I have just come back from a range operator that flies small, fast targets past tracking cameras. They want a fast tail-sitting quadcopter. It stands nose up, lifts off vertically, tips over into forward flight and is flown by radio on live video. It carries no payload. They lose and break a good many, so they need 300 a year, and they fly and repair them with their own people.

What it has to do:
- 150 km/h in level flight.
- Static thrust on a full pack of at least three times the take-off weight.
- Six minutes of hover on one pack.
- No more than 1.9 kg ready to fly.
- No taller than 380 mm, with the blades turning inside a 520 mm circle, to fit their transport racks.

It starts from a level pad, in dry weather, at 0 to 40 °C, in full sun and some dust.

It has to work with what they own:
- Six-cell packs, 22.2 V and 3.7 Ah, 39 x 45 x 138 mm and 540 g, with XT90 plugs. Old packs swell by up to 2 mm each way.
- Two-blade 7 inch propellers with a 5 mm bore, stocked in several pitches.
- 2.4 GHz handsets and 5.8 GHz analogue video receivers.
- Laptops with a USB-C lead. Set-up must not need the craft opened.

A pack change should take one person three minutes with one hand tool. The rotors must not be able to start while the craft is open for it. Their workshop has hand tools and soldering irons, and must be able to replace a burnt motor or a cracked outer part there without sending the craft back.

The designer's answer:

**What the note settles**

The pack is a third of the mass and the longest thing inside the body, so the body forms round it. I start with a 1.5 kg budget. Adding up the groups gives 540 g of pack, 540 g of motors and propellers, 140 g of frame, 300 g of printed parts and 168 g of electronics and small parts, about 1.69 kg. I use that heavier figure, so the weight is 16.6 N.

The propellers are 7 inch, and the choice left is pitch. At 19,000 rpm a 5 inch pitch advances only 145 km/h without slip, below the target. A 10 inch pitch advances 290 km/h, which leaves room for slip, so I take 7 x 10 and accept poorer hover.

**Pack, frame and rotors in line**

I could put the pack behind the rotor frame, which would lower the centre of mass. But a full-width body would then pass the propeller discs, and its corners reach 45 mm from the axis while the blade tips come in to 51 mm. Six millimetres is too little. The pack goes ahead of the frame, and the electronics go into a tail that narrows past the discs and leaves about 12 mm.

The body is 67 mm across flats. From the axis outward that is half the pack (19.5), a 1.5 mm gap, the XT90 socket (10.3), its play and a 2 mm wall. Height adds up the same way: 103 mm of tail, 6 of frame, 11 under the pack, 138 of pack and 79 of nose above it make 337 mm.

Propellers ahead of the arms would blow on the arms and motor housings at full slipstream speed. I put them behind as pushers. The price is a tail long enough to hold the shaft ends 52 mm off the ground.

Each rotor sits 140 mm from the axis. At 126 mm neighbouring tips would touch; at 140 they clear by 20 mm. The 520 mm circle would allow 171 mm, but the arm would then bend more than twice as far.

The frame is one cross of 6 mm plate with 8 mm arms. A rotor gives at most 16.5 N, 96 mm out from the arm root: 1.58 N m on 8 x 6²/6 = 48 mm³ is 33 MPa, and the arm bends about 0.5 mm. Carbon laminate would save about 60 g. I choose 7075-T6 because this plate is also the speed controller's heat sink. With about 0.14 kg on its end, an arm resonates near 80 Hz. The rotors pass that at about 4,800 rpm on the way to hover, so it needs a vibration test.

**The motor**

It is a direct-drive outrunner with a 31 x 15 mm stator, wound for 900 rpm per volt. At full throttle the propeller holds it to about 45 A: (45 − 1.5) x 60/(2π x 900) = 0.46 N m. Hover takes 4.1 N of the 15 N static thrust, so about 0.13 N m against 0.24 N m rated. There is no reducer.

Thrust runs from the propeller through the cap, shaft collar, shim and rear bearing into the base and arm. Two 685 bearings stand 20 mm apart. Base and cap are turned and milled from 7075. The ring that carries the magnets' flux is S355 steel, and the shaft is hardened 420. Bearings, magnets, stator cores and windings are bought.

**Heat and leads**

The speed controller hangs behind the frame, turned 45° so that each bridge faces its arm. Pads press its switches to a 6061 spreader screwed to the frame. I estimate 12 W at rated torque. A pack lasts 178 s at 75 A, and spreader and frame, about 155 g together, hold some 140 J/K, so they warm by 15 K if it spreads evenly, plus about 5 K across the pads. That leaves out the motors, which warm the same arms, so the switches' temperature has to be measured at 40 °C before release. Four scoops in the tail blow on the spreader.

Motor leads lie along the aft faces of the arms, inside the trailing fairings. The two main leads run up beside the pack, one through a 125 A fuse. Signal leads pass a slot in the frame. The USB socket sits behind a window in one scoop.

Camera and receivers are in the nose, away from the metal. A twelve-way spring-pin connector joins them as the nose goes on, and a rib lets it go on one way only. With the nose off there is no radio receiver, so the craft cannot be armed, and the battery plug can only be reached with the nose off.

That doesn't help while the nose's screws are turned, with the pack live and hands near the blades. So the receiver's signal runs through a start key, a bridged 3.5 mm jack plug with a red knob in the side of the nose. With the key out, the flight controller hears no receiver and cannot be armed by radio. I break the signal and not the supply, because a receiver can draw enough current through its signal leads to stay awake. The flight controller is set to arm only if the handset's switch is thrown after the signal has come, so putting the key back starts nothing. The price is that the signal runs through the jack in flight too: if the plug shakes loose, the lost-link stop drops the craft. Only the socket's springs hold it, so its hold and contact under vibration are to be tested before release.

The camera looks 55° off the nose axis. That points it 35° above the horizon in hover, level at 35° of lean, and 35° below at 70°. One fixed camera can't do better at both ends.

**Skins that can be replaced**

At 300 sets a year I don't want moulds for five hollow shapes that may still change. Nose, sleeve, main shell, nacelles and tail are filament prints in ASA, which stands sun. Overhangs therefore slope or are gabled, and supports are needed only in the nose and under the tail's notches. The nacelles clip on separately, so a cracked one doesn't take the shell with it. The sleeve carries the parts that wear at each pack change: nose lugs, battery socket and connector.

The battery tray and camera cradle are sintered PA12, for their thin shields and clips. The video plate is laser-cut 5052. Frame and spreader are routed from plate.

Eight rails stand 2.7 mm off the pack and carry 3 mm foam, which gives way for packs up to 41 x 47 mm.

**Assembly and service**

Motors go on the frame first, then nacelles, tray, spreader and fuse. The speed controller follows with its main leads already soldered, and the motor leads are soldered from its open aft face. Flight controller and video unit stack behind it. Tail and main shell then clamp the frame between them with four screws, and the sleeve follows. Propellers go on before any pack is in the craft.

For a pack change, the start key is drawn by hand first and put back last. Four M3 screws free the nose. The plug stands clear of the sleeve's lip, and two 22 mm gaps let fingers grip the pack. A ball-ended key reaches the motor screws through the nacelle windows. The motor leads are soldered, so a motor change also means taking off the nose, pack and tail.

**Against the note**

- Height 380 mm: met, 337 mm.
- Blade circle 520 mm: met, 458 mm.
- Mass 1.9 kg: met on the tally at 1.69 kg; to be weighed.
- Thrust three times weight: 4 x 15/16.6 = 3.6 by estimate; to be tested.
- Hover six minutes: the 23 A estimated for 1.5 kg becomes about 27.5 A at 1.69 kg, at which 80% of 3.7 Ah lasts 6.5 minutes; to be tested. A pack that has lost a tenth of its capacity gives only 5.8, so the test must also settle when a pack is too old.
- 150 km/h: the pitch allows it, but the battery plug carries 180 A for seconds only and 90 A steadily, so the flight controller holds the current to 80 A after 5 s; the speed held at 80 A is to be tested.
- Their packs: met for new ones. One swollen to 41 mm has about 0.4 mm left beside the battery socket, so old packs are to be tried.
- Their propellers and radios: bore and bands match. Whether they stock a 10 inch pitch in both hands, and which protocol their handsets speak, has to be asked.
- Their USB lead, with the craft closed: met, the 14 x 9 mm window takes a 12.35 x 6.5 mm plug.
- No start while open: met by layout for a start by radio. Once the nose is off there is no receiver, and while its four screws are turned the start key is out; that guard holds only if the key is drawn first and put back last. The lost-link stop, that putting the key back starts nothing, and that a laptop on the USB lead can't start the motors either, are to be tested. Set-up programs commonly have a motor test, so the flight controller must be set to refuse it while it hears no receiver.
- One tool for a pack change: met, a 2 mm key. Three minutes: to be tested.
- Workshop repair: met for motors, nose and tail with hand tools and an iron. A new nose also takes a new start socket, glued in and soldered to the receiver's lead. A nacelle sits under the end of a fairing, so the main shell has to come off first, and the battery socket is glued into the sleeve ahead of it. A new nacelle, sleeve or main shell therefore also means soldering the socket's leads again; to be tested. With a new sleeve goes a new battery socket, and with a new main shell a new barometer, as both are glued in.
- 0 to 40 °C, sun and dust: to be tested. Motors and tail are open to the air, so this is no craft for rain.
- 300 a year: no part needs its own mould or die. Not costed, and the printing hours for a set are still to be worked out.

The weak spot is standing. Dry days can be windy, and a fall with the rotors turning can cut someone. A 12 m/s gust on some 0.045 m² of body, arms and rotors, at a drag coefficient of 1.2, presses with 4.7 N about 130 mm up: 0.61 N m. Fins kept close to the tail would support a square only 21 mm from axis to side, and 16.6 x 0.021 = 0.35 N m would not hold it. So the fins reach 70 mm out beneath the discs. That puts the sides at 49 mm, which holds 0.81 N m, or a wind of about 14 m/s. With the centre of mass about 136 mm up, it tips at about 20°. The price is about 12 g, and some 0.4 N of drag at 150 km/h.

The 12 m/s is my assumption: the wind on the range has to be asked for, and standing and landing in it are to be tested. In stronger wind it needs a stand, which isn't in the model yet.

design.py (build123d, millimetres) builds the pieces and their assembly, and ends with product, the parts list, where each made piece names the folder of its shop programs. Its other words: bodies: what moves as one, the first standing still; joins: how the copies of a body hold; joints: a tree, each at 0 in the pose drawn; flexible: thin and springy; cables: drawn only; order: each copy with the way it comes from, and how far; show: about six seconds of the product at work; in_place: wound, tied or threaded where it sits; yearly: how many are made in a year; spec: the ratings, loads, sizes and flows of such a product; drives: what moves each axis; balances: it walks, flies, swims or balances. Part 1 of 2:

FILE: design.py
"""Rocket-shaped tail-sitting quadcopter with four 7 inch pusher propellers, standing on its fins."""
import math

from build123d import *


UP = (Align.CENTER, Align.CENTER, Align.MIN)
DOWN = (Align.CENTER, Align.CENTER, Align.MAX)

# Stations along the fuselage, from the fin tips
FRAME_Z = 103
FRAME_T = 6
SHELL_Z = FRAME_Z + FRAME_T
SLEEVE_Z = 197.5
NOSE_Z = 247

# Fuselage: a rounded square, with an arm on each diagonal
BODY = 67
BODY_R = 6
WALL = 2
LAP, LAP_T, LAP_PLAY = 7, 1.2, 0.25  # lip that enters the next shell
LEAD_IN = 0.4
SEAM = 0.3  # bevel on each side of a seam
ROOT_BLEND = 0.8  # where fairings and fins meet the fuselage
INSIDE = BODY / 2 - WALL
ARM = 140  # fuselage axis to rotor axis
ARM_W = 8
ARM_ANGLES = (45, 135, 225, 315)
ARM_ROOT_R = 2.5
PAD_D, PAD_RELIEF_D = 28, 9

# Fasteners
M2_CLEAR, M3_CLEAR = 2.4, 3.4
INSERT_D, INSERT_L, INSERT_HOLE = 4, 5, 7  # M3 heat-set insert and the depth of its hole
BOSS_D, BOSS_L = 8, 10
SHELL_BOLT, SHELL_LUG = (27, 15.5), 5  # through shell and frame into the tail
DOWELS, DOWEL_D, DOWEL_L, DOWEL_CLEAR = [(16, 28.5), (-16, -28.5)], 3, 12, 3.3  # locate shell and tail on the frame
SLEEVE_BOLT, SLEEVE_LUG, SLEEVE_LUG_FACE = (20, 27.5), 4, 24
HEAD_WAY_D = 5.9  # lets an M3 head pass
NOSE_SCREW_Y, NOSE_SCREW_Z = 22.7, 5.7
NOSE_SCREW_SINK, NOSE_SCREW_SINK_D = 1.5, 6.2
NOSE_PAD, NOSE_LUG_W, NOSE_LUG_PLAY = 1.2, 8, 0.2  # the wall thickens under each head
NOSE_LUG_FACE = INSIDE - NOSE_PAD - NOSE_LUG_PLAY
FINGER_W = 22  # gaps in the sleeve's lip, through which the pack is pinched
KEY_X, KEY_W = 14.7, 2  # a rib in the nose, on the lens side only, so that it goes on one way round

# Nose: height above its seam, half width, corner radius
NOSE_ROWS = [(10.5, BODY / 2, BODY_R), (17, 33.2, 12), (28, 32.2, 18.8), (38, 30.3, 21.7), (48, 27.3, 22.3), (59, 23, 20.4),
             (69, 17.6, 16.3), (79, 10.8, 10.2), (85, 6, 5.7), (88.5, 2.8, 2.6), (90, 0.8, 0.7)]
NOSE_ROOM_ROWS = [(10.5, INSIDE, BODY_R - WALL), (17, INSIDE, 10.3), (28, 30.2, 17), (38, 28.2, 19.7), (48, 25.2, 20.2), (59, 20.8, 18.2),
                  (69, 15.2, 13.9), (79, 8.3, 7.7), (85, 3.3, 3)]
LENS_Y, LENS_Z, LENS_TILT = -13, 76, 55  # where the lens meets the skin, and its angle from the axis
LENS_RECESS_D, LENS_RECESS, LENS_D, GLASS_D = 10, 1.1, 8, 5.5

# Leading fairing: distance from the axis, height of its edge above the frame
WING_ROWS = [(41, 47.7), (51, 41.7), (62, 36.6), (73, 32.3), (83, 29.6), (94, 27.5), (105, 26.2), (116, 25.8), (127, 26.8), (138, 29.8)]
FAIRING_W, FAIRING_EDGE = 8.4, 0.9
WING_WALL = 1.2

# Nacelle: radius and height above the frame from its skirt to its tip
NACELLE = [(18.5, -10.5), (16.6, 1), (12.7, 13.3), (6.9, 25.2), (0.3, 35)]
NACELLE_ROOM = [(17.2, -10.5), (15.3, 1), (11.2, 13), (5.6, 24.3), (1, 31)]  # the skirt is two beads thick, so that it springs
WINDOW_W, WINDOW_Z, WINDOW_TOP, WINDOW_RAMP_R = 8, 2.5, 10, 12.4
LINTEL_AT = 9.8  # axis to the inner face of the straight lintel over each window
NACELLE_PLAY = 0.25  # the nacelles are printed apart from the fairings, to fit the bed
CATCH_ANGLES, CATCH_W, BARB = (0, 145, -145), 5, 0.7  # grip the rim of the arm's pad, outboard and on the skirt's free ends beside the arm
REST_ANGLES, REST_W, REST = (80, -80), 3, 1  # further seats on the pad's front edge
LINTEL_BEVEL = (0.6, 1.2)  # lets a ball-ended key reach each motor screw through its window, 25 degrees off its axis

# Tail: height, half width, corner radius
TAIL_ROWS = [(2.8, 9.5, 3.5), (13.5, 13.9, 5.4), (27, 19.2, 7.8), (39, 23.6, 9.2), (52, 27.3, 9.9), (65, 30.3, 9.7), (79, 32.3, 8.4),
             (91, 33.2, 6.8), (FRAME_Z, BODY / 2, BODY_R)]
# Air scoop: height, half width of its back, distance of its back from the axis; its flanks slope at 45 degrees
SCOOP_ROWS = [(43, 2.5, 24.2), (52, 6.5, 28.8), (62, 10, 33.5), (72, 12.6, 36.9), (83, 13.8, 38.7), (93, 14.1, 39.2), (FRAME_Z, 14.2, 39.3)]
DUCT_ROWS = [(52, 4, 26.2), *SCOOP_ROWS[2:]]  # runs out into the tail
SCOOP_DEPTH, SCOOP_WALL = 8, 1.2
VANE_PITCH, VANE_T, VANE_L = 10.5, 1.2, 14
COLLAR_L, COLLAR_BAND = 10, 3  # the wall behind a scoop's mouth, and what is left of it between the vanes
# Trailing fairing: distance from the axis and height of its edge, at root and tip
TRAILING_ROWS = [(36, 78.6), (116, 83)]
NOTCH_R = 96
CHANNEL_W, CHANNEL_H = 6.4, 5.5
FIN_OUTLINE = [(8, 2.8), (56, 2.8), (60.5, 0), (70, 0), (35.4, 56), (8, 56)]  # reaches out beneath the discs, to stand in wind
FIN_ROOT_T, FIN_EDGE_T = 3, 2

# Motor, 3115 outrunner with 12 teeth and 14 poles; depths count aft from the arm
MOTOR_PCD = 19  # the standard motor face: 4 x M3 on a 19 mm circle
FLANGE_D, FLANGE_T = 26, 4.5
SCALLOP_R, SCALLOP_AT = 8, 17
NECK_D = 15
STACK_AT, STACK_L, STATOR_D, STATOR_BORE = 12, 15, 31, 13
STACK_END = STACK_AT + STACK_L
TEETH, TOOTH_W, YOKE_D, SHOE_T, SLOT_W = 12, 2.8, 16.8, 0.9, 1.8
COIL_FROM, COIL_PITCH, COIL_BUILDS, LINKS_H = 8.8, 1.35, (0.85, 1.2, 1.55, 1.9), 2.8
BREAK, TIP_CHAMFER = 0.3, 0.5  # lead-ins
BOND = 0.04  # play of a bonded seat
BEARING_BORE, BEARING_D, BEARING_W = 5, 11, 5  # 685
BEARING_AT = (2, STACK_END - BEARING_W)
BEARING_SHOULDER_D = 9
SHIM_D, SHIM_T = 7, 0.5
DISTANCE_BORE, DISTANCE_L = 5.1, BEARING_AT[1] - BEARING_AT[0] - BEARING_W  # spacer between the inner rings, matched to the base's shoulders
SHAFT_SHORT, JOURNAL_PLAY = 0.5, 0.005  # the shaft slides in by hand and ends inside the front bearing, so that the end screw clamps both inner rings
SHAFT_START, JOURNAL_D = BEARING_AT[0] + SHAFT_SHORT, BEARING_BORE - JOURNAL_PLAY
BELL_D, RING_AT, RING_END = 37.5, 10.3, 29
BELL_BORE = 34.2  # leaves a wall that carries the magnets' flux unsaturated
POLES, MAGNET_T, MAGNET_ARC = 14, 1.3, 20
COMB_L, COMB_D, COMB_PLAY = 4, BELL_BORE - 0.1, 0.2  # teeth on the cap that space the magnets; their play a side, in degrees
PUTTY_T, PUTTY_ARC = 1.1, 20
CAP_ROOM_D, CAP_INSIDE = 31.8, 30.5
CAP_EDGE, RIM_AT, CAP_FACE, RIM_D = 29.6, 31.6, 32.5, 35  # the cap narrows from its edge to a rim, which stands on five posts
VENT_END_R, VENT_PATH_R, VENT_ARC = 6, 20.5, 24  # a slot under the rim from post to post: radius of its ends, and the arc that their centres lie on
VEE_ANGLE, VEE_DEPTH, VEE_FROM = 60, 2.4, 17.3  # a vee in the end of each post
RING_PRESS, SHAFT_PRESS, BEARING_PRESS = 0.08, 0.03, 0.01  # interference on the diameter
SPOKES, SPOKE_W, WINDOW_HUB_R, WINDOW_RIM_R, WINDOW_CORNER = 5, 4, 8, 15.7, 2.1
SEAT, SEAT_D, SEAT_ROOT_D = 35, 12, 14.5
GROOVES, GROOVE_W, GROOVE_DEPTH, GROOVE_FROM = 10, 1, 0.3, 3.6  # the serrated seat bites into the propeller's hub
SHAFT_D, COLLAR_D = 5, 6.6  # the propeller nut draws the cap against the collar
THREAD_AT, SHAFT_END = 40, 51  # the standard propeller stud: 5 mm, 16 long, M5 x 0.8
END_SCREW_D, END_THREAD, END_DRILL, END_HOLE = 2.5, 6.5, 2.05, 8.5
WASHER_BORE, WASHER_T = 2.6, 1  # the end washer bridges the bearing's bore, so it is a thick one

# Motor leads: three of 16 AWG with thin PTFE walls, side by side in a sleeve where they leave the motor (distance from the axis, height)
WIRE_D, WIRE_PITCH, WIRE_Z = 2, 2.1, FRAME_Z - 1.6
SHRINK_FROM, SHRINK_TO, SHRINK_T = (123, 99.2), (107, 101.2), 0.35
BRAID_FROM, BRAID_TO, BRAID_T = 44, 94, 0.3  # in the fairing they lie bundled in a glass braid that is bonded to the arm
BUNDLE = [(-WIRE_PITCH / 2, 0), (0, -WIRE_PITCH * math.sin(math.radians(60))), (WIRE_PITCH / 2, 0)]
BUNDLE_Z = FRAME_Z - BRAID_T - WIRE_PITCH / 2

# Main lead and signal leads, in sleeves where they pass the frame
MAIN_D, RIBBON_D, COAX_D = 5.5, 1.2, 1.6
SIGNAL_PITCH, GUARD_L = 3.4, 16
GUARD_Z = FRAME_Z + (FRAME_T - GUARD_L) / 2

# Propeller 7 x 10: radius, chord, blade angle, thickness, sweep, depth behind the seat
HUB_D, HUB_L = 11.5, 8.5
BLADE_ROWS = [(3, 8, 62, 6, 0, 4.4), (7, 7.5, 61.5, 5, 0, 4.2), (11, 7.6, 61, 4.2, 0, 3.8), (18, 11.2, 60, 3.2, -0.2, 2.7), (25, 17.2, 57.5, 2.8, -0.4, 1.1),
              (33, 20, 51.3, 2.5, -0.7, 1.1), (42, 20.7, 44.5, 2.2, -1.2, 1.3), (51, 19.6, 39, 1.9, -1.6, 1.6), (60, 17.2, 34.7, 1.6, -1.9, 2),
              (69, 14.2, 31, 1.4, -2.2, 2.6), (77, 11.3, 28, 1.1, -2.8, 3.4), (83, 8.4, 26.2, 0.9, -3.7, 4.3), (87, 4.8, 25.3, 0.6, -5.3, 5.2),
              (89, 1.6, 25, 0.35, -6.8, 5.9)]
AEROFOIL = [(1, 0.06), (0.6, 0.62), (0.3, 0.76), (0.08, 0.46), (0, 0), (0.08, -0.26), (0.3, -0.24), (0.6, -0.14), (1, -0.06)]  # of chord, of thickness
AEROFOIL_STEPS = [0, 2, 3.6, 5, 6, 7, 8.4, 10, 12]
BLADE_ANGLES = (0, 24, -3, 23)
SPOKE_ANGLES = (33, 0, 16, 37)
SENSES = (-1, 1, -1, 1)  # seen from the nose, 1 is anticlockwise

# Board stack behind the frame, turned so that a side faces each arm
STACK_PITCH = 30.5  # the standard stack: M3 on a 30.5 mm square
STACK_R = STACK_PITCH / math.sqrt(2)
ESC_T, FC_T, BOARD_HOLE = 2, 1.6, 4
GROMMET_D, GROMMET_FLANGE = 6, 2
SPACER_D, STACK_SPACER, BOARD_SPACER, STANDOFF = 6, 8, 3, 15
ESC_Z = FRAME_Z - STACK_SPACER - GROMMET_FLANGE - ESC_T
FC_Z = ESC_Z - 2 * GROMMET_FLANGE - BOARD_SPACER - FC_T
PLATE_T = 1.5
PLATE_Z = FC_Z - GROMMET_FLANGE - STANDOFF - PLATE_T
ESC_SIZE, ESC_CORNER, ESC_CABLE_CORNER = 51, 30, 26.5  # across its sides; centre to its cut corners
PHASE_R, PHASE_PITCH, PHASE_HOLE = 23, 4.4, 1.8
MAIN_LEAD, MAIN_HOLE = (24.5, 6.5), 3.6
CAPACITOR_D, CAPACITOR_L, CAPACITOR_GRID = 10, 16.5, 10.5  # four cans on a round carrier
CARRIER_D, CARRIER_T, CARRIER_LIFT = 25, 1, 2.2
CAPACITOR_PITCH, CAPACITOR_PIN, CAPACITOR_HOLE = 3.5, 1, 1.3
SWITCH_AT, SWITCH_PITCH = 17.2, 6  # three power switches to a side, 1 high
SPREADER_SPAN, SPREADER_W, SPREADER_HUB_D, SPREADER_CORNER, SPREADER_THREAD = 41.4, 18, 35.6, 2.5, 7
GAP_PAD = (6, 17, 1.5)  # squeezed to 1 between the switches and the spreader
FC_SIZE, FC_CORNER_R = 39, 4
ESC_SOCKET, ESC_SOCKET_H = (21.8, 14.4), 4.3  # upright on the aft face, in the board's own axes
FC_SOCKET_Z, FC_SOCKET_PAIR = FC_Z - 1.5, 4.6  # lying sockets on the aft face: one on +x, one on -y, a pair on -x
USB_X, USB_Y, USB_W = -10, FC_SIZE / math.sqrt(2), 14  # in the airframe: the USB-C socket's mouth, on a lobe of the board behind a window in the +y scoop
USB_WINDOW_Z = (FC_Z - 2, ESC_Z - 1.5)  # takes the standard plug's body, 12.35 x 6.5
USB_WINDOW_FLARE = 30  # on the side that cuts the scoop's flank, so that no feather edge is left
MAIN_WAY_D, CAPACITOR_WAY_D = 6.5, 27
SIGNAL_X, SIGNAL_SLOT = -28.3, (16, 4.6)
PLATE_SIZE, PLATE_WINDOW_D = 28, 14
VIDEO_SIZE, VIDEO_T, VIDEO_PITCH = 27, 7, 20  # the standard video face: M2 on a 20 mm square
ANTENNA_D, ANTENNA_L, ANTENNA_PLUG_D, ANTENNA_PLUG_L = 11, 36, 4, 4

# Battery bay
BATTERY, BATTERY_R = (39, 45, 138), 3
RAIL_W, RAIL_T, RAIL_GAP, RAIL_SHORT = 7, 1.2, 2.7, 1  # eight rails from the tray to the mouth; their faces stand off the pack
CUSHION_W, CUSHION_T, CUSHION_RAMP = 6, 3, 8  # foam on the rails takes packs up to 41 x 47, new or swollen
TRAY_LEG, TRAY_LEG_D, TRAY_LEG_L, TRAY_FLOOR, TRAY_PLAY = 12.5, 9, 7, 2.5, 0.7
TRAY_SEAT, TRAY_SINK_D = 4, 6.4
PAD_T = 1.5
BATTERY_Z = SHELL_Z + TRAY_LEG_L + TRAY_FLOOR + PAD_T
SHELL_CUSHION_L, SLEEVE_CUSHION_L = SLEEVE_Z - BATTERY_Z, 45
STRAP_W, STRAP_T = 15, 1.2
XT90 = (10.3, 21.6)  # the standard battery plug; its pins are 11 apart
XT90_PITCH, XT90_SOCKET_L, XT90_PLUG_L, XT90_NOSE = 11, 21, 16, 9
XT90_GRIP_AT, XT90_GRIP_L, XT90_GRIP = 3, 7, 0.8  # the finger grips in its narrow sides
XT90_PROUD = 8  # with the nose off, the whole plug stands clear above the lip, between the lugs
XT90_X, XT90_Z = INSIDE - LAP_PLAY - XT90[0] / 2, NOSE_Z + XT90_PROUD - XT90_SOCKET_L
RAILS = [(BATTERY[0] / 2 + RAIL_GAP, XT90[1] / 2 + LAP_PLAY, (0, 180)), (BATTERY[1] / 2 + RAIL_GAP, STRAP_W / 2 + 0.8, (90, 270))]  # face, inner edge, sides
TIE_W, TIE_T, TIE_HEAD, TIE_Z = 2.5, 1, (5, 3.6, 4.7), XT90_Z - 6
FUSE, SHIELD_T, SHIELD_LEAN = (8, 12, 41), 1.2, 1.5
FUSE_X, FUSE_Y, FUSE_Z = RAILS[0][0] + FUSE[0] / 2, 4.8, 128

# Spring-pin connector that joins the nose's leads as the nose goes on
LINK_X, LINK_BODY, LINK_GAP, LINK_PITCH = -27, (5.2, 15.6, 4), 1.5, 2.54
LINK_SPAN, LINK_EAR_T, LINK_BOLT, LINK_BOSS_W, LINK_PILOT, LINK_PILOT_L = 25, 1.5, 10.3, 4.6, 1.7, 6
LINK_Z = NOSE_Z - RAIL_SHORT
LINK_TOP = LINK_Z + 2 * LINK_BODY[2] + LINK_GAP

# Barometer, sealed to the -x wall behind a static port
BAROMETER, BAROMETER_Z, PORT_D, PORT_ROOM = (10, 10, 1.2), 180, 2, (4, 0.8)

# Cradle in the nose
CRADLE_Z, CRADLE_T, CRADLE_BOLT, CRADLE_D, CHEEK_T = 45, 2, 20, 42, 2
CAMERA_W, CAMERA_AT, CAMERA_L, CAMERA_PIVOT = 14, 9, 9, 13  # the standard nano camera: 14 wide, M8 lens, M2 side screws
GPS_SIZE, GPS_Y = (15, 15, 5.5), -13.5
RECEIVER_SIZE, RECEIVER_Y = (18, 11, 3.5), -14.5
DIPOLE_D, DIPOLE_L, DIPOLE_Y, DIPOLE_Z = 2.4, 40, 9, 8.5
CLIP_X, CLIP_W, CLIP_T, CLIP_BARB = 13, 3, 0.9, 0.35

# Start key, a jack plug in the lens side of the nose: height above the seam, axis to the socket's seat, and the pad that makes the seat flat
START_Z, START_SEAT, START_PAD = 22, 30, (10, 1.8, 10)
START_BODY, START_BARREL = (9, 12), (6, 3.3)  # diameter and length, inside the seat and through the wall
JACK_D, JACK_L = 3.5, 14


def corners(x, y):
    return [(x, y), (-x, y), (-x, -y), (x, -y)]


def lens_plane():
    """On the skin of the nose, its z along the line of sight."""
    return Plane(Pos(0, LENS_Y, LENS_Z) * Rot(LENS_TILT, 0, 0))


def hull(rows, wall=0):
    """A smooth body through rounded squares, or the room inside it."""
    with BuildPart() as body:
        for z, half, radius in rows:
            with BuildSketch(Plane.XY.offset(z)):
                RectangleRounded(2 * (half - wall), 2 * (half - wall), radius - wall)
        loft()
    return body.part


def square_tube(length, seams):
    """A length of the fuselage; seams: 0 for its aft end, -1 for its front end."""
    with BuildPart() as tube:
        with BuildSketch():
            RectangleRounded(BODY, BODY, BODY_R)
            RectangleRounded(2 * INSIDE, 2 * INSIDE, BODY_R - WALL, mode=Mode.SUBTRACT)
        extrude(amount=length)
        chamfer([edge for end in seams for edge in tube.faces().sort_by(Axis.Z)[end].outer_wire().edges()], SEAM)
    return tube.part


def rails(length):
    """Eight angles that stand on z = 0, each with its web on the wall and its flange toward the pack."""
    with BuildPart() as angles:
        for face, edge, sides in RAILS:
            with BuildSketch(mode=Mode.PRIVATE) as pair:
                Polygon((face, edge), (INSIDE + 1, edge), (INSIDE + 1, edge + RAIL_T), (face + RAIL_T, edge + RAIL_T), (face + RAIL_T, edge + RAIL_W),
                        (face, edge + RAIL_W), align=None)
                mirror(about=Plane.XZ)
            for side in sides:
                extrude(pair.sketch.rotate(Axis.Z, side), amount=length, dir=(0, 0, 1))
    return angles.part


def lap_lip(z):
    """The lip that stands on a seam at z, on a sloping ledge inside the wall."""
    outer, radius = INSIDE - LAP_PLAY, BODY_R - WALL - LAP_PLAY
    with BuildPart() as lip:
        with BuildSketch(Plane.XY.offset(z)):
            RectangleRounded(2 * outer, 2 * outer, radius)
        extrude(amount=LAP)
        chamfer(lip.edges().group_by(Axis.Z)[-1], LEAD_IN)
        with BuildSketch(Plane.XY.offset(z)):
            RectangleRounded(BODY - WALL, BODY - WALL, BODY_R - WALL / 2)
        extrude(amount=-2.5 * WALL)
        with BuildSketch(Plane.XY.offset(z + LAP)):
            RectangleRounded(2 * (outer - LAP_T), 2 * (outer - LAP_T), radius - LAP_T)
        extrude(amount=-LAP - 2.5 * WALL, mode=Mode.SUBTRACT)
        chamfer(lip.faces().sort_by(Axis.Z)[0].inner_wires()[0].edges(), WALL)
    return lip.part


def dowel_lugs():
    """Two lugs inside the wall that stand on z = 0, each with a blind hole for a dowel."""
    with BuildPart() as lugs:
        with BuildSketch():
            with Locations(*DOWELS):
                RectangleRounded(BOSS_D, BOSS_D, 2)
        extrude(amount=SHELL_LUG)
        with Locations(*DOWELS):
            Cylinder(DOWEL_CLEAR / 2, (DOWEL_L - FRAME_T) / 2 + LAP_PLAY, align=UP, mode=Mode.SUBTRACT)
        chamfer(lugs.edges().filter_by(GeomType.CIRCLE).filter_by(lambda e: e.is_closed).group_by(Axis.Z)[0], LEAD_IN)
    return lugs.part


def bracket(reach, foot, top, width):
    """Grows out of the +x wall, at a slope that prints without supports, and comes in as far as reach."""
    with BuildPart() as body:
        with BuildSketch(Plane.XZ):
            Polygon((INSIDE + 1, foot - 1), (INSIDE + 1, top), (reach, top), (reach, foot + INSIDE - reach), align=None)
        extrude(amount=width / 2, both=True)
    return body.part


def fairing_section(radius, base, edge, width, straight=0):
    """Pointed section across an arm that lies along x: full width at base, and for a straight length, thin at edge."""
    start, tip = base + straight, FAIRING_EDGE / 2
    with BuildSketch(Plane.YZ.offset(radius)) as section:
        with BuildLine():
            for side in (1, -1):
                ThreePointArc((side * width / 2, start), (side * (0.35 * width + tip / 3), (start + edge) / 2), (side * tip, edge))
                if straight:
                    Line((side * width / 2, base), (side * width / 2, start))
            Line((-tip, edge), (tip, edge))
            Line((-width / 2, base), (width / 2, base))
        make_face()
    return section.sketch


def ogive(points):
    with BuildPart() as cone:
        with BuildSketch(Plane.XZ):
            with BuildLine():
                Spline(*points)
                Polyline(points[-1], (0, points[-1][1]), (0, points[0][1]), points[0])
            make_face()
        revolve(axis=Axis.Z)
    return cone.part


def turned(outline):
    """A round body from its (diameter, depth aft) corners."""
    with BuildPart() as body:
        with BuildSketch(Plane.XZ):
            Polygon(*[(d / 2, -depth) for d, depth in outline], align=None)
        revolve(axis=Axis.Z)
    return body.part


# ---------------------------------------------------------------- airframe

def make_nose():
    skin = hull(NOSE_ROWS)
    with BuildPart() as bosses:  # for the cradle
        with Locations((CRADLE_BOLT, 0, CRADLE_Z + CRADLE_T), (-CRADLE_BOLT, 0, CRADLE_Z + CRADLE_T)):
            Cylinder(BOSS_D / 2, 3 * BOSS_L, align=UP)
    with BuildPart() as room:
        add(hull(NOSE_ROOM_ROWS))
        add(bosses.part, mode=Mode.SUBTRACT)
    with BuildPart() as nose:
        add(skin)
        add(room.part, mode=Mode.SUBTRACT)
        add(square_tube(NOSE_ROWS[0][0], seams=[0]))
        with Locations(*corners(INSIDE - NOSE_PAD / 2, NOSE_SCREW_Y)):
            Box(NOSE_PAD, NOSE_LUG_W, NOSE_ROWS[0][0], align=UP)
        for side in (1, -1):
            with Locations(Plane((side * BODY / 2, 0, NOSE_SCREW_Z), x_dir=(0, 1, 0), z_dir=(side, 0, 0))):
                with Locations((NOSE_SCREW_Y, 0), (-NOSE_SCREW_Y, 0)):
                    Cylinder(NOSE_SCREW_SINK_D / 2, NOSE_SCREW_SINK, align=DOWN, mode=Mode.SUBTRACT)
                    Cylinder(M3_CLEAR / 2, WALL + NOSE_PAD, align=DOWN, mode=Mode.SUBTRACT)
        with Locations(lens_plane()):
            Cylinder(LENS_RECESS_D / 2, 2 * LENS_RECESS, mode=Mode.SUBTRACT)
            Cylinder(LENS_D / 2 + 0.3, 5 * WALL, mode=Mode.SUBTRACT)
        with Locations((0, -START_SEAT, START_Z)):  # seat and hole for the start key's socket
            Box(*START_PAD, align=(Align.CENTER, Align.MAX, Align.CENTER))
        with Locations(Pos(0, -START_SEAT, START_Z) * Rot(90, 0, 0)):
            Cylinder(START_BARREL[0] / 2 + 0.1, 2 * WALL, align=UP, mode=Mode.SUBTRACT)
        with Locations((CRADLE_BOLT, 0, CRADLE_Z + CRADLE_T), (-CRADLE_BOLT, 0, CRADLE_Z + CRADLE_T)):
            Cylinder(INSERT_D / 2, INSERT_HOLE, align=UP, mode=Mode.SUBTRACT)
        with Locations((KEY_X, -INSIDE, 0)):
            Box(KEY_W, 2 * (LAP_PLAY + LAP_T), NOSE_ROWS[0][0], align=UP)
        with Locations((XT90_X, 0, 0)):  # room for the battery plug
            Box(XT90[0] + 2 * LAP_PLAY, XT90[1] + 4 * LAP_PLAY, XT90_PROUD + XT90_PLUG_L + 2 * LAP_PLAY, align=UP, mode=Mode.SUBTRACT)
        seat, reach = LINK_TOP - NOSE_Z, LINK_X + LINK_BOSS_W / 2  # bosses for the connector
        for y in (LINK_BOLT, -LINK_BOLT):
            with BuildSketch(Plane.XZ.offset(-y)):
                Polygon((-INSIDE - 1, seat), (reach, seat), (reach, seat + LINK_PILOT_L + 1), (-INSIDE - 1, seat + LINK_PILOT_L + 1), align=None)
            extrude(amount=LINK_BOSS_W / 2, both=True)
            with Locations((LINK_X, y, seat)):
                Cylinder(LINK_PILOT / 2, LINK_PILOT_L, align=UP, mode=Mode.SUBTRACT)
    return nose.part


def make_sleeve():
    length = NOSE_Z - SLEEVE_Z
    shelf, top = XT90_Z - SLEEVE_Z, length - RAIL_SHORT
    with BuildPart() as guides:  # their feet clear the main shell's lip, and their tops lead the pack in
        add(rails(top))
        clear = INSIDE - 2 * LAP_PLAY - LAP_T
        for face, _, sides in RAILS:
            for side in sides:
                with BuildSketch(Plane.XZ.rotated((0, 0, side))):
                    Polygon((clear, 0), (INSIDE + 1, 0), (INSIDE + 1, LAP + LAP_PLAY + INSIDE + 1 - clear), (clear, LAP + LAP_PLAY), align=None)
                    Polygon((face, top - 3), (face + LEAD_IN, top), (face, top), align=None)
                extrude(amount=BATTERY[0] / 2, both=True, mode=Mode.SUBTRACT)
    with BuildPart() as sleeve:
        add(square_tube(length, seams=[0, -1]))
        add(lap_lip(length))
        add(guides.part)
        # the lip gives way to the battery plug, to the fingers that lift the pack, to the nose's key and pads, and to the screws below
        with Locations((INSIDE, 0, length)):
            Box(4 * WALL, 2 * NOSE_SCREW_Y, LAP, align=UP, mode=Mode.SUBTRACT)
        with Locations((0, 0, length)):
            Box(FINGER_W, BODY, LAP, align=UP, mode=Mode.SUBTRACT)
        with Locations((0, -INSIDE, length)):
            Box(KEY_X + KEY_W / 2 + LAP_PLAY, 4 * WALL, LAP, align=(Align.MIN, Align.CENTER, Align.MIN), mode=Mode.SUBTRACT)
        with Locations(*[(x, y, length) for x, y in corners(INSIDE, NOSE_SCREW_Y)]):
            Box(4 * WALL, NOSE_LUG_W + 2 * LAP_PLAY, LAP, align=UP, mode=Mode.SUBTRACT)
        with Locations(*corners(*SLEEVE_BOLT)):
            Cylinder(HEAD_WAY_D / 2, length + LAP, align=UP, mode=Mode.SUBTRACT)
        # lugs for the nose screws
        for y in (NOSE_SCREW_Y, -NOSE_SCREW_Y):
            with BuildSketch(Plane.XZ.offset(-y)):
                crest, back = length + NOSE_SCREW_Z + BOSS_D / 2, NOSE_LUG_FACE - INSERT_HOLE
                Polygon((back, crest), (back, length), (INSIDE + 1, length - 12), (INSIDE + 1, length), (NOSE_LUG_FACE, length), (NOSE_LUG_FACE, crest - 1),
                        (NOSE_LUG_FACE - 1, crest), align=None)
                mirror(about=Plane.YZ)
            extrude(amount=NOSE_LUG_W / 2, both=True)
            with Locations(Pos(0, y, length + NOSE_SCREW_Z) * Rot(0, 90, 0)):
                Cylinder(INSERT_D / 2, 2 * NOSE_LUG_FACE, mode=Mode.SUBTRACT)
        # lugs that are screwed down on the main shell, bevelled toward the pack
        for x in (SLEEVE_BOLT[0], -SLEEVE_BOLT[0]):
            with BuildSketch(Plane.YZ.offset(x)):
                Polygon((SLEEVE_LUG_FACE, 0), (INSIDE + 1, 0), (INSIDE + 1, SLEEVE_LUG), (SLEEVE_LUG_FACE + 0.7, SLEEVE_LUG), (SLEEVE_LUG_FACE, 1), align=None)
                mirror(about=Plane.YZ)
            extrude(amount=BOSS_D / 2, both=True)
        with Locations(*corners(*SLEEVE_BOLT)):
            Cylinder(M3_CLEAR / 2, SLEEVE_LUG, align=UP, mode=Mode.SUBTRACT)
        # the battery socket stands on a web, to which its leads are tied, and a tongue on each rail lies in its finger grips
        add(bracket(XT90_X - MAIN_D / 2, LAP + 1, shelf, XT90_PITCH - MAIN_D))
        with Locations((XT90_X, 0, shelf)):
            Box(XT90[0] + 2 * LAP_PLAY, XT90[1] + 2 * LAP_PLAY, length, align=UP, mode=Mode.SUBTRACT)
        with Locations(((XT90_X + MAIN_D / 2 + INSIDE) / 2, 0, TIE_Z - SLEEVE_Z)):
            Box(INSIDE - XT90_X - MAIN_D / 2, XT90_PITCH, TIE_W + 1, mode=Mode.SUBTRACT)
        face, edge, _ = RAILS[0]
        with Locations((XT90_X, edge, TIE_Z - SLEEVE_Z)):
            Box(2 * (XT90_X - face - RAIL_T), 2 * RAIL_T, TIE_HEAD[2] + 2 * LAP_PLAY, mode=Mode.SUBTRACT)
        with BuildSketch(Plane.YZ.offset(face + LEAD_IN)):
            low, high = shelf + XT90_GRIP_AT - LAP_PLAY, shelf + XT90_GRIP_AT + XT90_GRIP_L - LAP_PLAY
            Polygon((edge, low), (edge, high), (edge - XT90_GRIP, high), (edge - XT90_GRIP, low + XT90_GRIP), align=None)
            mirror(about=Plane.YZ)
        extrude(amount=INSIDE - face - LEAD_IN)
        # bosses for the nose's connector
        reach = -LINK_X - LINK_BOSS_W / 2
        with Locations(*[Pos(0, y) * Rot(0, 0, 180) for y in (LINK_BOLT, -LINK_BOLT)]):
            add(bracket(reach, top - LINK_PILOT_L - INSIDE + reach, top, LINK_BOSS_W))
        with Locations((LINK_X, LINK_BOLT, top), (LINK_X, -LINK_BOLT, top)):
            Cylinder(LINK_PILOT / 2, LINK_PILOT_L, align=DOWN, mode=Mode.SUBTRACT)
    return sleeve.part


def make_main_shell():
    length = SLEEVE_Z - SHELL_Z
    with BuildPart() as wing:
        loft([fairing_section(r, 0, edge, FAIRING_W) for r, edge in WING_ROWS])
        loft([fairing_section(r, 0, 0.7 * edge, FAIRING_W - 2 * WING_WALL) for r, edge in WING_ROWS[1:-2]], mode=Mode.SUBTRACT)
    with BuildPart() as shell:
        with BuildSketch():
            RectangleRounded(BODY, BODY, BODY_R)
        extrude(amount=length)
        chamfer(shell.edges().group_by(Axis.Z)[-1], SEAM)
        with PolarLocations(0, 4, ARM_ANGLES[0]):
            add(wing.part)
        fillet(shell.edges(Select.NEW), ROOT_BLEND)
        with PolarLocations(ARM, 4, ARM_ANGLES[0]):
            add(ogive([(r + NACELLE_PLAY, z) for r, z in NACELLE]), mode=Mode.SUBTRACT)
        with BuildSketch():
            RectangleRounded(2 * INSIDE, 2 * INSIDE, BODY_R - WALL)
        extrude(amount=length, mode=Mode.SUBTRACT)
        add(lap_lip(length))
        add(rails(length))
        # lugs that sit on the frame
        with BuildSketch():
            with Locations(*corners(*SHELL_BOLT)):
                Circle(BOSS_D / 2)
            with Locations(*corners((SHELL_BOLT[0] + INSIDE + 1) / 2, SHELL_BOLT[1])):
                Rectangle(INSIDE + 1 - SHELL_BOLT[0], BOSS_D)
            with Locations(*corners(*SHELL_BOLT)):
                Circle(M3_CLEAR / 2, mode=Mode.SUBTRACT)
        extrude(amount=SHELL_LUG)
        add(dowel_lugs())
        # bosses for the sleeve, each on a gusset; the lip gives way to the sleeve's lugs
        for x in (SLEEVE_BOLT[0], -SLEEVE_BOLT[0]):
            with BuildSketch(Plane.YZ.offset(x)):
                Polygon((INSIDE + 1, length), (SLEEVE_LUG_FACE, length), (SLEEVE_LUG_FACE, length - BOSS_L), (INSIDE + 1, length - 2 * BOSS_L - 2), align=None)
                mirror(about=Plane.YZ)
            extrude(amount=BOSS_D / 2, both=True)
        with Locations(*[(x, y, length) for x, y in corners(*SLEEVE_BOLT)]):
            Box(BOSS_D + 2 * LAP_PLAY, 2 * BOSS_D, LAP, align=UP, mode=Mode.SUBTRACT)
            Cylinder(INSERT_D / 2, INSERT_HOLE, align=DOWN, mode=Mode.SUBTRACT)
        # static port, and room for the barometer's sensor behind it
        with Locations(Pos(-INSIDE, 0, BAROMETER_Z - SHELL_Z) * Rot(0, 90, 0)):
            Cylinder(PORT_D / 2, WALL, align=DOWN, mode=Mode.SUBTRACT)
            Cylinder(PORT_ROOM[0] / 2, PORT_ROOM[1], align=DOWN, mode=Mode.SUBTRACT)
    return shell.part


def make_nacelle():
    """The arm comes in from -x; z = 0 is its front face."""
    rim, hook, (wall, skirt) = PAD_D / 2, -FRAME_T, NACELLE_ROOM[0]
    seat = [(rim + NACELLE_PLAY, -NACELLE_PLAY), (rim - REST, REST), (rim - REST, WINDOW_Z), (rim + 1.5, WINDOW_Z)]
    with BuildPart() as catch:  # a sloping seat on the pad's edge, and a barb behind it that slopes too little to be levered out
        with BuildSketch(Plane.XZ):
            Polygon((wall + 0.5, skirt), (wall - 0.2, skirt), (rim + NACELLE_PLAY, hook - 2.1), (rim - BARB, hook - 0.7), (rim - BARB, hook - 0.15), (rim + NACELLE_PLAY, hook),
                    *seat, align=None)
        extrude(amount=CATCH_W / 2, both=True)
    with BuildPart() as rest:
        with BuildSketch(Plane.XZ):
            Polygon((rim + 2.5, hook / 2), *seat, align=None)
        extrude(amount=REST_W / 2, both=True)
    with BuildPart() as inlets:  # four cooling inlets, each behind a ramp
        with BuildSketch(Plane.XY.offset(WINDOW_Z)):
            for angle in (45, -45):
                Rectangle(2 * NACELLE[0][0], WINDOW_W, rotation=angle)
        extrude(amount=2 * WINDOW_TOP - WINDOW_Z)
        with BuildSketch(Plane.XZ):
            Polygon((0, WINDOW_TOP), (WINDOW_RAMP_R - LINTEL_BEVEL[0], WINDOW_TOP), (WINDOW_RAMP_R, WINDOW_TOP + LINTEL_BEVEL[1]), (WINDOW_RAMP_R, 2 * WINDOW_TOP),
                    (0, 2 * WINDOW_TOP), align=None)
        revolve(axis=Axis.Z, mode=Mode.SUBTRACT)
    with BuildPart() as room:  # it narrows at 45 degrees to a square, so that each lintel is a short bridge between two jambs
        for z in (skirt, WINDOW_TOP, NACELLE[-1][1]):
            with BuildSketch(Plane.XY.offset(z)):
                side = 2 * (LINTEL_AT + max(WINDOW_TOP - z, 0))
                Rectangle(side, side, rotation=45)
        loft(ruled=True)
        add(ogive(NACELLE_ROOM), mode=Mode.INTERSECT)
    with BuildPart() as nacelle:
        add(ogive(NACELLE))
        add(room.part, mode=Mode.SUBTRACT)
        with Locations(*[Rot(0, 0, a) for a in CATCH_ANGLES]):
            add(catch.part)
        with Locations(*[Rot(0, 0, a) for a in REST_ANGLES]):
            add(rest.part)
        add(inlets.part, mode=Mode.SUBTRACT)
        with BuildSketch(Plane.YZ.offset(-rim)):  # way for the arm and the motor leads; its gable lies behind the fairing
            half = ARM_W / 2 + NACELLE_PLAY
            Polygon((half, skirt), (half, 0), (0, half), (-half, 0), (-half, skirt), align=None)
        extrude(amount=rim / 2, dir=(-1, 0, 0), mode=Mode.SUBTRACT)
    return nacelle.part


def scoop(rows, wall=0):
    """An air scoop on the +y face, or the duct inside it."""
    with BuildPart() as body:
        for z, half, back in rows:
            half, back = half - 0.4 * wall, back - wall
            with BuildSketch(Plane.XY.offset(z)) as section:
                Polygon((half, back), (-half, back), (-half - SCOOP_DEPTH, back - SCOOP_DEPTH), (half + SCOOP_DEPTH, back - SCOOP_DEPTH), align=None)
                fillet(section.vertices().group_by(Axis.Y)[-1], 2 - wall)
        loft()
    return body.part


def make_tail():
    with BuildPart() as fin:
        with BuildSketch(Plane.XZ):
            Polygon(*FIN_OUTLINE, align=None)
        extrude(amount=FIN_ROOT_T, both=True)
        (root, height), (edge, _) = FIN_OUTLINE[5], FIN_OUTLINE[3]
        with BuildSketch():
            Polygon((root, -FIN_ROOT_T / 2), (edge, -FIN_EDGE_T / 2), (edge, FIN_EDGE_T / 2), (root, FIN_ROOT_T / 2), align=None)
        extrude(amount=height, mode=Mode.INTERSECT)
    with BuildPart() as fairing:
        loft([fairing_section(r, FRAME_Z, edge, FAIRING_W, -CHANNEL_H) for r, edge in TRAILING_ROWS])
        with BuildSketch(Plane.XZ):  # the notch where the motor leads come in
            Polygon((NOTCH_R + 2, FRAME_Z - CHANNEL_H), (ARM, FRAME_Z - CHANNEL_H), (ARM, FRAME_Z), (NOTCH_R - 1, FRAME_Z), (NOTCH_R + 2, FRAME_Z - 3), align=None)
        extrude(amount=FAIRING_W, both=True, mode=Mode.SUBTRACT)
    with BuildPart() as collar:  # the wall runs on behind the mouth, but opens between the vanes onto the heat spreader
        Box(BODY, BODY, 2 * COLLAR_L)
        with Locations((0, 0, -COLLAR_BAND)):
            Box(2 * VANE_PITCH, BODY, COLLAR_L, align=DOWN, mode=Mode.SUBTRACT)
    with BuildPart() as duct:
        add(scoop(DUCT_ROWS, SCOOP_WALL))
        with Locations((0, 0, FRAME_Z)):
            add(collar.part, mode=Mode.SUBTRACT)
            with GridLocations(VANE_PITCH, 0, 3, 1):
                Box(VANE_T, 2 * BODY, 2 * VANE_L, mode=Mode.SUBTRACT)
    with BuildPart() as tail:
        add(hull(TAIL_ROWS))
        with PolarLocations(0, 4, ARM_ANGLES[0]):
            add([fin.part, fairing.part])
        fillet(tail.edges(Select.NEW), ROOT_BLEND)
        with PolarLocations(0, 4):
            add(scoop(SCOOP_ROWS))
        add(hull(TAIL_ROWS, WALL), mode=Mode.SUBTRACT)
        with PolarLocations(0, 4):
            add(duct.part, mode=Mode.SUBTRACT)
        with Locations((0, 0, FRAME_Z)):
            with PolarLocations(ARM / 2, 4, ARM_ANGLES[0]):  # channels for the motor leads
                Box(ARM / 2, CHANNEL_W, CHANNEL_H, align=DOWN, mode=Mode.SUBTRACT)
            with Locations(*corners(*SHELL_BOLT)):
                Cylinder(BOSS_D / 2, BOSS_L - 1, align=DOWN)
            with Locations(*corners((SHELL_BOLT[0] + INSIDE + 1) / 2, SHELL_BOLT[1])):
                Box(INSIDE + 1 - SHELL_BOLT[0], BOSS_D, BOSS_L - 1, align=DOWN)
            with Locations(*corners(*SHELL_BOLT)):
                Cylinder(INSERT_D / 2, INSERT_HOLE, align=DOWN, mode=Mode.SUBTRACT)
            add(mirror(dowel_lugs(), Plane.XY, mode=Mode.PRIVATE))
        for y in (USB_Y, USB_Y + 2 * SCOOP_DEPTH):  # window for the USB plug and the boot button, gabled so that it prints
            with BuildSketch(Plane.XZ.offset(-y)):
                (low, high), right = USB_WINDOW_Z, USB_X + USB_W / 2
                left = right - USB_W - (y - BODY / 2) * math.tan(math.radians(USB_WINDOW_FLARE))
                Polygon((left, high), (left, low), (USB_X, low - USB_W / 2), (right, low), (right, high), align=None)
        loft(ruled=True, mode=Mode.SUBTRACT)
    return tail.part


def make_cross_frame():
    with BuildPart() as frame:
        with BuildSketch() as outline:
            Rectangle(BODY, BODY)
            for angle in ARM_ANGLES[:2]:
                Rectangle(2 * ARM, ARM_W, rotation=angle)
            with PolarLocations(ARM, 4, ARM_ANGLES[0]):
                Circle(PAD_D / 2)
            fillet([v for v in outline.vertices() if Vector(v).length < ARM - PAD_D / 4], ARM_ROOT_R)
            with PolarLocations(ARM, 4, ARM_ANGLES[0]):
                Circle(PAD_RELIEF_D / 2, mode=Mode.SUBTRACT)
                with PolarLocations(MOTOR_PCD / 2, 4, 45):
                    Circle(M3_CLEAR / 2, mode=Mode.SUBTRACT)
            with Locations(*corners(*SHELL_BOLT), *corners(TRAY_LEG, TRAY_LEG), *PolarLocations(STACK_R, 4)):
                Circle(M3_CLEAR / 2, mode=Mode.SUBTRACT)
            with Locations(*DOWELS):
                Circle(DOWEL_D / 2, mode=Mode.SUBTRACT)
            Circle(CAPACITOR_WAY_D / 2, mode=Mode.SUBTRACT)  # ways for capacitor, main lead and signal leads
            with Locations(MAIN_LEAD, (MAIN_LEAD[0], -MAIN_LEAD[1])):
                Circle(MAIN_WAY_D / 2, mode=Mode.SUBTRACT)
            with Locations((SIGNAL_X, 0)):
                SlotOverall(*SIGNAL_SLOT, rotation=90, mode=Mode.SUBTRACT)
        extrude(amount=FRAME_T)
    return frame.part


def make_battery_tray():
    """A flat floor without a rim, between the main shell's rails. A shield on it carries the fuse and keeps it from the pack."""
    face, side, top = FUSE_X - FUSE[0] / 2, FUSE_Y - FUSE[1] / 2, FUSE_Z + FUSE[2] - SHELL_Z
    with BuildPart() as shield:
        with BuildSketch(Plane.XZ.offset(SHIELD_T - side)):  # its top leans over the fuse, and leads the pack past it
            Polygon((face - SHIELD_T, TRAY_LEG_L), (face, TRAY_LEG_L), (face, top), (face + SHIELD_LEAN, top + CUSHION_RAMP),
                    (face + SHIELD_LEAN - SHIELD_T, top + CUSHION_RAMP), (face - SHIELD_T, top), align=None)
        extrude(amount=-SHIELD_T - FUSE[1])
        with Locations((face, side, TRAY_LEG_L)):  # a rib between the fuse and the minus lead
            Box(FUSE[0] / 2, SHIELD_T, top - TRAY_LEG_L, align=(Align.MIN, Align.MAX, Align.MIN))
        with BuildSketch(Plane.YZ):  # way for the plus lead
            Polygon((side + FUSE[1] / 3, TRAY_LEG_L), (side + FUSE[1], TRAY_LEG_L), (side + FUSE[1], FUSE_Z - SHELL_Z), (side + FUSE[1] / 3, BATTERY_Z - SHELL_Z), align=None)
        extrude(amount=INSIDE, mode=Mode.SUBTRACT)
    with BuildPart() as tray:
        with BuildSketch(Plane.XY.offset(TRAY_LEG_L)):
            RectangleRounded(*[2 * (rail - TRAY_PLAY) for rail, _, _ in RAILS], BATTERY_R)
            with Locations((0, BATTERY[1] / 2 + 2), (0, -BATTERY[1] / 2 - 2)):  # notches for the strap
                Rectangle(STRAP_W + 1, 4, mode=Mode.SUBTRACT)
        extrude(amount=TRAY_FLOOR)
        add(shield.part)
        with Locations(*corners(TRAY_LEG, TRAY_LEG)):
            Cylinder(TRAY_LEG_D / 2, TRAY_LEG_L, align=UP)
        with Locations(*[(x, y, TRAY_LEG_L + TRAY_FLOOR) for x, y in corners(TRAY_LEG, TRAY_LEG)]):
            CounterBoreHole(M3_CLEAR / 2, TRAY_SINK_D / 2, TRAY_LEG_L + TRAY_FLOOR - TRAY_SEAT)
    return tray.part


def make_battery_pad():
    with BuildPart() as pad:
        with BuildSketch():
            RectangleRounded(BATTERY[0] - 1, BATTERY[1] - 1, BATTERY_R)
            with Locations(*corners(TRAY_LEG, TRAY_LEG)):
                Circle(TRAY_SINK_D / 2, mode=Mode.SUBTRACT)
        extrude(amount=PAD_T)
    return pad.part


def make_heat_spreader():
    """Leads the heat of the speed controller's switches into the frame. Its arms lie under the frame's; z = 0 is the face that bears on it."""
    with BuildPart() as spreader:
        with BuildSketch() as outline:
            for angle in ARM_ANGLES[:2]:
                Rectangle(SPREADER_SPAN, SPREADER_W, rotation=angle)
            Circle(SPREADER_HUB_D / 2)
            fillet(outline.vertices().filter_by(lambda v: abs(v.Y) > 0.01), SPREADER_CORNER)
            Circle(CAPACITOR_WAY_D / 2, mode=Mode.SUBTRACT)
        extrude(amount=-STACK_SPACER)
        with Locations(*corners(TRAY_LEG, TRAY_LEG)):
            Cylinder(1.5, SPREADER_THREAD, align=DOWN, mode=Mode.SUBTRACT)  # M3
            Cylinder(1.25, STACK_SPACER, align=DOWN, mode=Mode.SUBTRACT)
    return spreader.part


def make_camera_cradle():
    pivot = lens_plane().from_local_coords((0, 0, -CAMERA_PIVOT)) - Vector(0, 0, CRADLE_Z)
    with BuildPart() as cradle:
        with BuildSketch():
            Circle(CRADLE_D / 2)
            with Locations((0, DIPOLE_Y + 3)):
                Rectangle(CRADLE_D, CRADLE_D, align=(Align.CENTER, Align.MIN), mode=Mode.SUBTRACT)
            SlotCenterToCenter(2 * CRADLE_BOLT, BOSS_D)
            with Locations((CRADLE_BOLT, 0), (-CRADLE_BOLT, 0)):
                Circle(M3_CLEAR / 2, mode=Mode.SUBTRACT)
        extrude(amount=CRADLE_T)
        for x in (CAMERA_W / 2, -CAMERA_W / 2 - CHEEK_T):
            with BuildSketch(Plane.YZ.offset(x)):
                Polygon((pivot.Y - 3, CRADLE_T), (pivot.Y + 10, CRADLE_T), (pivot.Y + 3, pivot.Z), (pivot.Y - 3, pivot.Z), align=None)
                with Locations((pivot.Y, pivot.Z)):
                    Circle(3)
                    Circle(M2_CLEAR / 2, mode=Mode.SUBTRACT)
            extrude(amount=CHEEK_T)
        for x in (CLIP_X, -CLIP_X):  # clips for the dipole: a post between two springy legs
            with BuildSketch(Plane.YZ.offset(x)):
                with Locations((DIPOLE_Y, 0)):
                    Rectangle(DIPOLE_D + 2 * CLIP_T, DIPOLE_Z + DIPOLE_D / 2, align=(Align.CENTER, Align.MIN))
                    Rectangle(DIPOLE_D - 2 * CLIP_BARB, DIPOLE_Z + DIPOLE_D, align=(Align.CENTER, Align.MIN), mode=Mode.SUBTRACT)
                    Rectangle(DIPOLE_D, DIPOLE_Z, align=(Align.CENTER, Align.MIN), mode=Mode.SUBTRACT)
                    Rectangle(DIPOLE_D / 2, DIPOLE_Z - DIPOLE_D / 2, align=(Align.CENTER, Align.MIN))
                with Locations((DIPOLE_Y, DIPOLE_Z)):
                    Circle(DIPOLE_D / 2, mode=Mode.SUBTRACT)
            extrude(amount=CLIP_W / 2, both=True)
    return cradle.part


def make_video_plate():
    with BuildPart() as plate:
        with BuildSketch() as outline:
            Rectangle(PLATE_SIZE, PLATE_SIZE)
            for angle in (45, -45):
                SlotCenterToCenter(2 * STACK_R, BOSS_D, rotation=angle)
            fillet([v for v in outline.vertices() if Vector(v).length < STACK_R - 2], ARM_ROOT_R)
            Circle(PLATE_WINDOW_D / 2, mode=Mode.SUBTRACT)
            with GridLocations(STACK_PITCH, STACK_PITCH, 2, 2):
                Circle(M3_CLEAR / 2, mode=Mode.SUBTRACT)
            with GridLocations(VIDEO_PITCH, VIDEO_PITCH, 2, 2):
                Circle(M2_CLEAR / 2, mode=Mode.SUBTRACT)
        extrude(amount=PLATE_T)
    return plate.part

# ---------------------------------------------------------------- boards

def on_board(x, y):
    """A place in the airframe, in the axes of the boards."""
    return tuple(Vector(x, y).rotate(Axis.Z, -ARM_ANGLES[0]))[:2]


def make_speed_controller():
    with BuildPart() as board:
        with BuildSketch():
            Rectangle(ESC_SIZE, ESC_SIZE)
            with Locations(on_board((ESC_CORNER - ESC_CABLE_CORNER) / 2, 0)):
                Rectangle(ESC_CORNER + ESC_CABLE_CORNER, 2 * ESC_CORNER, rotation=-45, mode=Mode.INTERSECT)
            with GridLocations(STACK_PITCH, STACK_PITCH, 2, 2):
                Circle(BOARD_HOLE / 2, mode=Mode.SUBTRACT)
            with PolarLocations(PHASE_R, 4):
                with GridLocations(0, PHASE_PITCH, 1, 3):
                    Circle(PHASE_HOLE / 2, mode=Mode.SUBTRACT)
            with Locations(on_board(*MAIN_LEAD), on_board(MAIN_LEAD[0], -MAIN_LEAD[1])):
                Circle(MAIN_HOLE / 2, mode=Mode.SUBTRACT)
            with GridLocations(CAPACITOR_PITCH, 0, 2, 1):
                Circle(CAPACITOR_HOLE / 2, mode=Mode.SUBTRACT)
        extrude(amount=ESC_T)
    return board.part


def make_flight_controller():
    with BuildPart() as board:
        with BuildSketch() as outline:
            half = FC_SIZE / 2
            Polygon((half, half), on_board(USB_X - USB_W / 2, USB_Y), (-half, half), (-half, -half), (half, -half), align=None)
            fillet(outline.vertices(), FC_CORNER_R)
            with GridLocations(STACK_PITCH, STACK_PITCH, 2, 2):
                Circle(BOARD_HOLE / 2, mode=Mode.SUBTRACT)
        extrude(amount=FC_T)
    return board.part


# ---------------------------------------------------------------- motor: z = 0 is the arm's aft face

def make_motor_base():
    tube, seat, front, rear, c = STATOR_BORE - BOND, BEARING_D - BEARING_PRESS, BEARING_AT[0] + BEARING_W, BEARING_AT[1], BREAK
    with BuildPart() as base:
        add(turned([(seat + 2 * c, 0), (FLANGE_D, 0), (FLANGE_D, FLANGE_T), (NECK_D, FLANGE_T), (NECK_D, STACK_AT), (tube, STACK_AT),
                    (tube, STACK_END - c), (tube - 2 * c, STACK_END), (seat + 2 * c, STACK_END), (seat, STACK_END - c), (seat, rear),
                    (BEARING_SHOULDER_D, rear), (BEARING_SHOULDER_D, front), (seat, front), (seat, c)]))
        with PolarLocations(SCALLOP_AT, 4, 45):  # open between four feet, for air and leads
            Cylinder(SCALLOP_R, FLANGE_T, align=DOWN, mode=Mode.SUBTRACT)
        with PolarLocations(MOTOR_PCD / 2, 4):
            Cylinder(1.5, FLANGE_T, align=DOWN, mode=Mode.SUBTRACT)  # M3
    return base.part


def cap_window():
    """One window between two spokes, the hub and the rim, about +x."""
    half = math.pi / SPOKES
    apex, far = SPOKE_W / 2 / math.sin(half), BELL_D / 2
    with BuildSketch() as window:
        Polygon((apex, 0), (apex + far * math.cos(half), -far * math.sin(half)), (apex + far * math.cos(half), far * math.sin(half)), align=None)
        Circle(WINDOW_RIM_R, mode=Mode.INTERSECT)
        Circle(WINDOW_HUB_R, mode=Mode.SUBTRACT)
        fillet(window.vertices().filter_by(lambda v: abs(v.Y) > 0.01), WINDOW_CORNER)
    return window.sketch


def make_motor_cap():
    spigot, comb, c = BELL_BORE + RING_PRESS, STACK_END - COMB_L, BREAK
    mouth = VEE_DEPTH * math.tan(math.radians(VEE_ANGLE / 2))
    with BuildSketch() as vent:
        SlotArc(Edge.make_circle(VENT_PATH_R, start_angle=-VENT_ARC / 2, end_angle=VENT_ARC / 2), 2 * VENT_END_R)
    with BuildPart() as vee:
        Cone(mouth, 0, VEE_DEPTH, align=UP)
        with BuildSketch(Plane.YZ):
            Polygon((-mouth, 0), (mouth, 0), (0, VEE_DEPTH), align=None)
        extrude(amount=BELL_D / 2 - VEE_FROM)
    with BuildPart() as cap:
        add(turned([(CAP_ROOM_D, comb), (COMB_D - 2 * c, comb), (COMB_D, comb + c), (COMB_D, STACK_END), (spigot, STACK_END + c), (spigot, RING_END), (BELL_D, RING_END),
                    (BELL_D, CAP_EDGE), (RIM_D, RIM_AT), (RIM_D, CAP_FACE - c), (RIM_D - 2 * c, CAP_FACE), (SEAT_ROOT_D, CAP_FACE), (SEAT_D, SEAT), (SHAFT_D, SEAT),
                    (SHAFT_D, CAP_INSIDE + c), (SHAFT_D + 2 * c, CAP_INSIDE), (CAP_ROOM_D, CAP_INSIDE)]))
        with BuildSketch(Plane.XY.offset(-CAP_INSIDE)):
            with PolarLocations(0, SPOKES):
                add(cap_window())
        extrude(amount=CAP_INSIDE - SEAT, mode=Mode.SUBTRACT)
        with BuildSketch(Plane.XY.offset(-CAP_EDGE)):
            with PolarLocations(0, SPOKES):
                add(vent.sketch)
        extrude(amount=CAP_EDGE - RIM_AT, mode=Mode.SUBTRACT)
        with Locations((0, 0, -CAP_FACE)):
            with PolarLocations(VEE_FROM, SPOKES, 180 / SPOKES):
                add(vee.part, mode=Mode.SUBTRACT)
        with BuildSketch(Plane.XY.offset(-SEAT)):
            with PolarLocations(GROOVE_FROM + SEAT_D / 4, GROOVES):
                SlotCenterToCenter(SEAT_D / 2, GROOVE_W)
        extrude(amount=GROOVE_DEPTH, mode=Mode.SUBTRACT)
        with BuildSketch(Plane.XY.offset(-STACK_END)):  # a pocket for the end of each magnet
            with PolarLocations(0, POLES):
                Polygon(*[tuple(Vector(r, 0).rotate(Axis.Z, a))[:2] for r, a in ((BELL_D / 4, -COMB_PLAY), (BELL_D, -COMB_PLAY), (BELL_D, MAGNET_ARC + COMB_PLAY),
                                                                                (BELL_D / 4, MAGNET_ARC + COMB_PLAY))], align=None)
        extrude(amount=COMB_L, mode=Mode.SUBTRACT)
    return cap.part


def make_motor_ring():
    with BuildPart() as ring:
        with Locations((0, 0, -RING_AT)):
            Cylinder(BELL_D / 2, RING_END - RING_AT, align=DOWN)
            Cylinder(BELL_BORE / 2, RING_END - RING_AT, align=DOWN, mode=Mode.SUBTRACT)
        chamfer(ring.edges().filter_by(GeomType.CIRCLE), BREAK)
    return ring.part


def make_motor_shaft():
    start, collar, seat, c = SHAFT_START, STACK_END + SHIM_T, SHAFT_D + SHAFT_PRESS, BREAK
    with BuildPart() as shaft:
        add(turned([(0, start), (JOURNAL_D - 2 * c, start), (JOURNAL_D, start + c), (JOURNAL_D, collar), (COLLAR_D, collar), (COLLAR_D, CAP_INSIDE),
                    (seat, CAP_INSIDE), (seat, SEAT - 0.5), (SHAFT_D, SEAT), (SHAFT_D, SHAFT_END - TIP_CHAMFER), (SHAFT_D - 2 * TIP_CHAMFER, SHAFT_END), (0, SHAFT_END)]))
        with Locations((0, 0, -start)):  # tapped for the end screw
            Cylinder(END_SCREW_D / 2, END_THREAD, align=DOWN, mode=Mode.SUBTRACT)
            Cylinder(END_DRILL / 2, END_HOLE, align=DOWN, mode=Mode.SUBTRACT)
    return shaft.part


def make_stator_core():
    with BuildPart() as core:
        with BuildSketch(Plane.XY.offset(-STACK_AT)):
            Circle(STATOR_D / 2)
            Circle(STATOR_D / 2 - SHOE_T, mode=Mode.SUBTRACT)
            with PolarLocations(STATOR_D / 2, TEETH, 180 / TEETH):
                Rectangle(3 * SHOE_T, SLOT_W, mode=Mode.SUBTRACT)
            with PolarLocations((STATOR_D - SHOE_T) / 4, TEETH):
                Rectangle((STATOR_D - SHOE_T) / 2, TOOTH_W)
            Circle(YOKE_D / 2)
            Circle(STATOR_BORE / 2, mode=Mode.SUBTRACT)
        extrude(amount=-STACK_L)
    return core.part


def make_winding():
    """One coil on each tooth, fuller toward the rim, and the ring of links between them."""
    with BuildPart() as coil:
        for k, build in enumerate(COIL_BUILDS):
            with BuildSketch(Plane.YZ.offset(COIL_FROM + k * COIL_PITCH)):
                with Locations((0, -STACK_AT - STACK_L / 2)):
                    RectangleRounded(TOOTH_W + 2 * build, STACK_L + 2 * build, build + 0.9)
            turn = extrude(amount=COIL_PITCH, mode=Mode.PRIVATE)
            add(turn.chamfer(0.35, None, [e for f in turn.faces().filter_by(Plane.YZ) for e in f.edges()]))
        with Locations((0, 0, -STACK_AT)):
            Box(STATOR_D, TOOTH_W, STACK_L, align=DOWN, mode=Mode.SUBTRACT)
    with BuildPart() as winding:
        with PolarLocations(0, TEETH):
            add(coil.part)
        with Locations((0, 0, -STACK_AT + 0.5)):
            Cylinder(COIL_FROM + 0.8, LINKS_H, align=UP)
            Cylinder(COIL_FROM - 0.6, LINKS_H, align=UP, mode=Mode.SUBTRACT)
    return winding.part


def make_lead_sleeve(d, span, length):
    """Shrunk onto leads that lie side by side."""
    with BuildPart() as sleeve:
        with BuildSketch():
            SlotCenterToCenter(span, d + 0.1 + 2 * SHRINK_T)
            SlotCenterToCenter(span, d + 0.1, mode=Mode.SUBTRACT)
        extrude(amount=length)
    return sleeve.part


def make_lead_braid():
    """Round three bundled leads along x, flat toward the arm and pointed toward the fairing's channel."""
    with BuildPart() as braid:
        for radius, mode in ((WIRE_PITCH / 2 + BRAID_T, Mode.ADD), (WIRE_PITCH / 2, Mode.SUBTRACT)):
            with BuildSketch(Plane.YZ):
                Polygon(*BUNDLE, align=None)
                offset(amount=radius)
            extrude(amount=BRAID_TO - BRAID_FROM, mode=mode)
    return braid.part


def make_balancing_putty():
    """A dab in the mouth of the ring, ahead of the magnets; its size and place differ from bell to bell."""
    with BuildPart() as putty:
        with BuildSketch(Plane.XZ):
            with Locations((BELL_BORE / 2, -STACK_AT)):
                Rectangle(PUTTY_T, STACK_AT - RING_AT - BREAK, align=(Align.MAX, Align.MIN))
        revolve(axis=Axis.Z, revolution_arc=PUTTY_ARC)
    return putty.part


def make_magnet():
    with BuildPart() as magnet:
        with BuildSketch(Plane.XZ):
            with Locations((BELL_BORE / 2, -STACK_AT)):
                Rectangle(MAGNET_T, STACK_L, align=(Align.MAX, Align.MAX))
        revolve(axis=Axis.Z, revolution_arc=MAGNET_ARC)
    return magnet.part
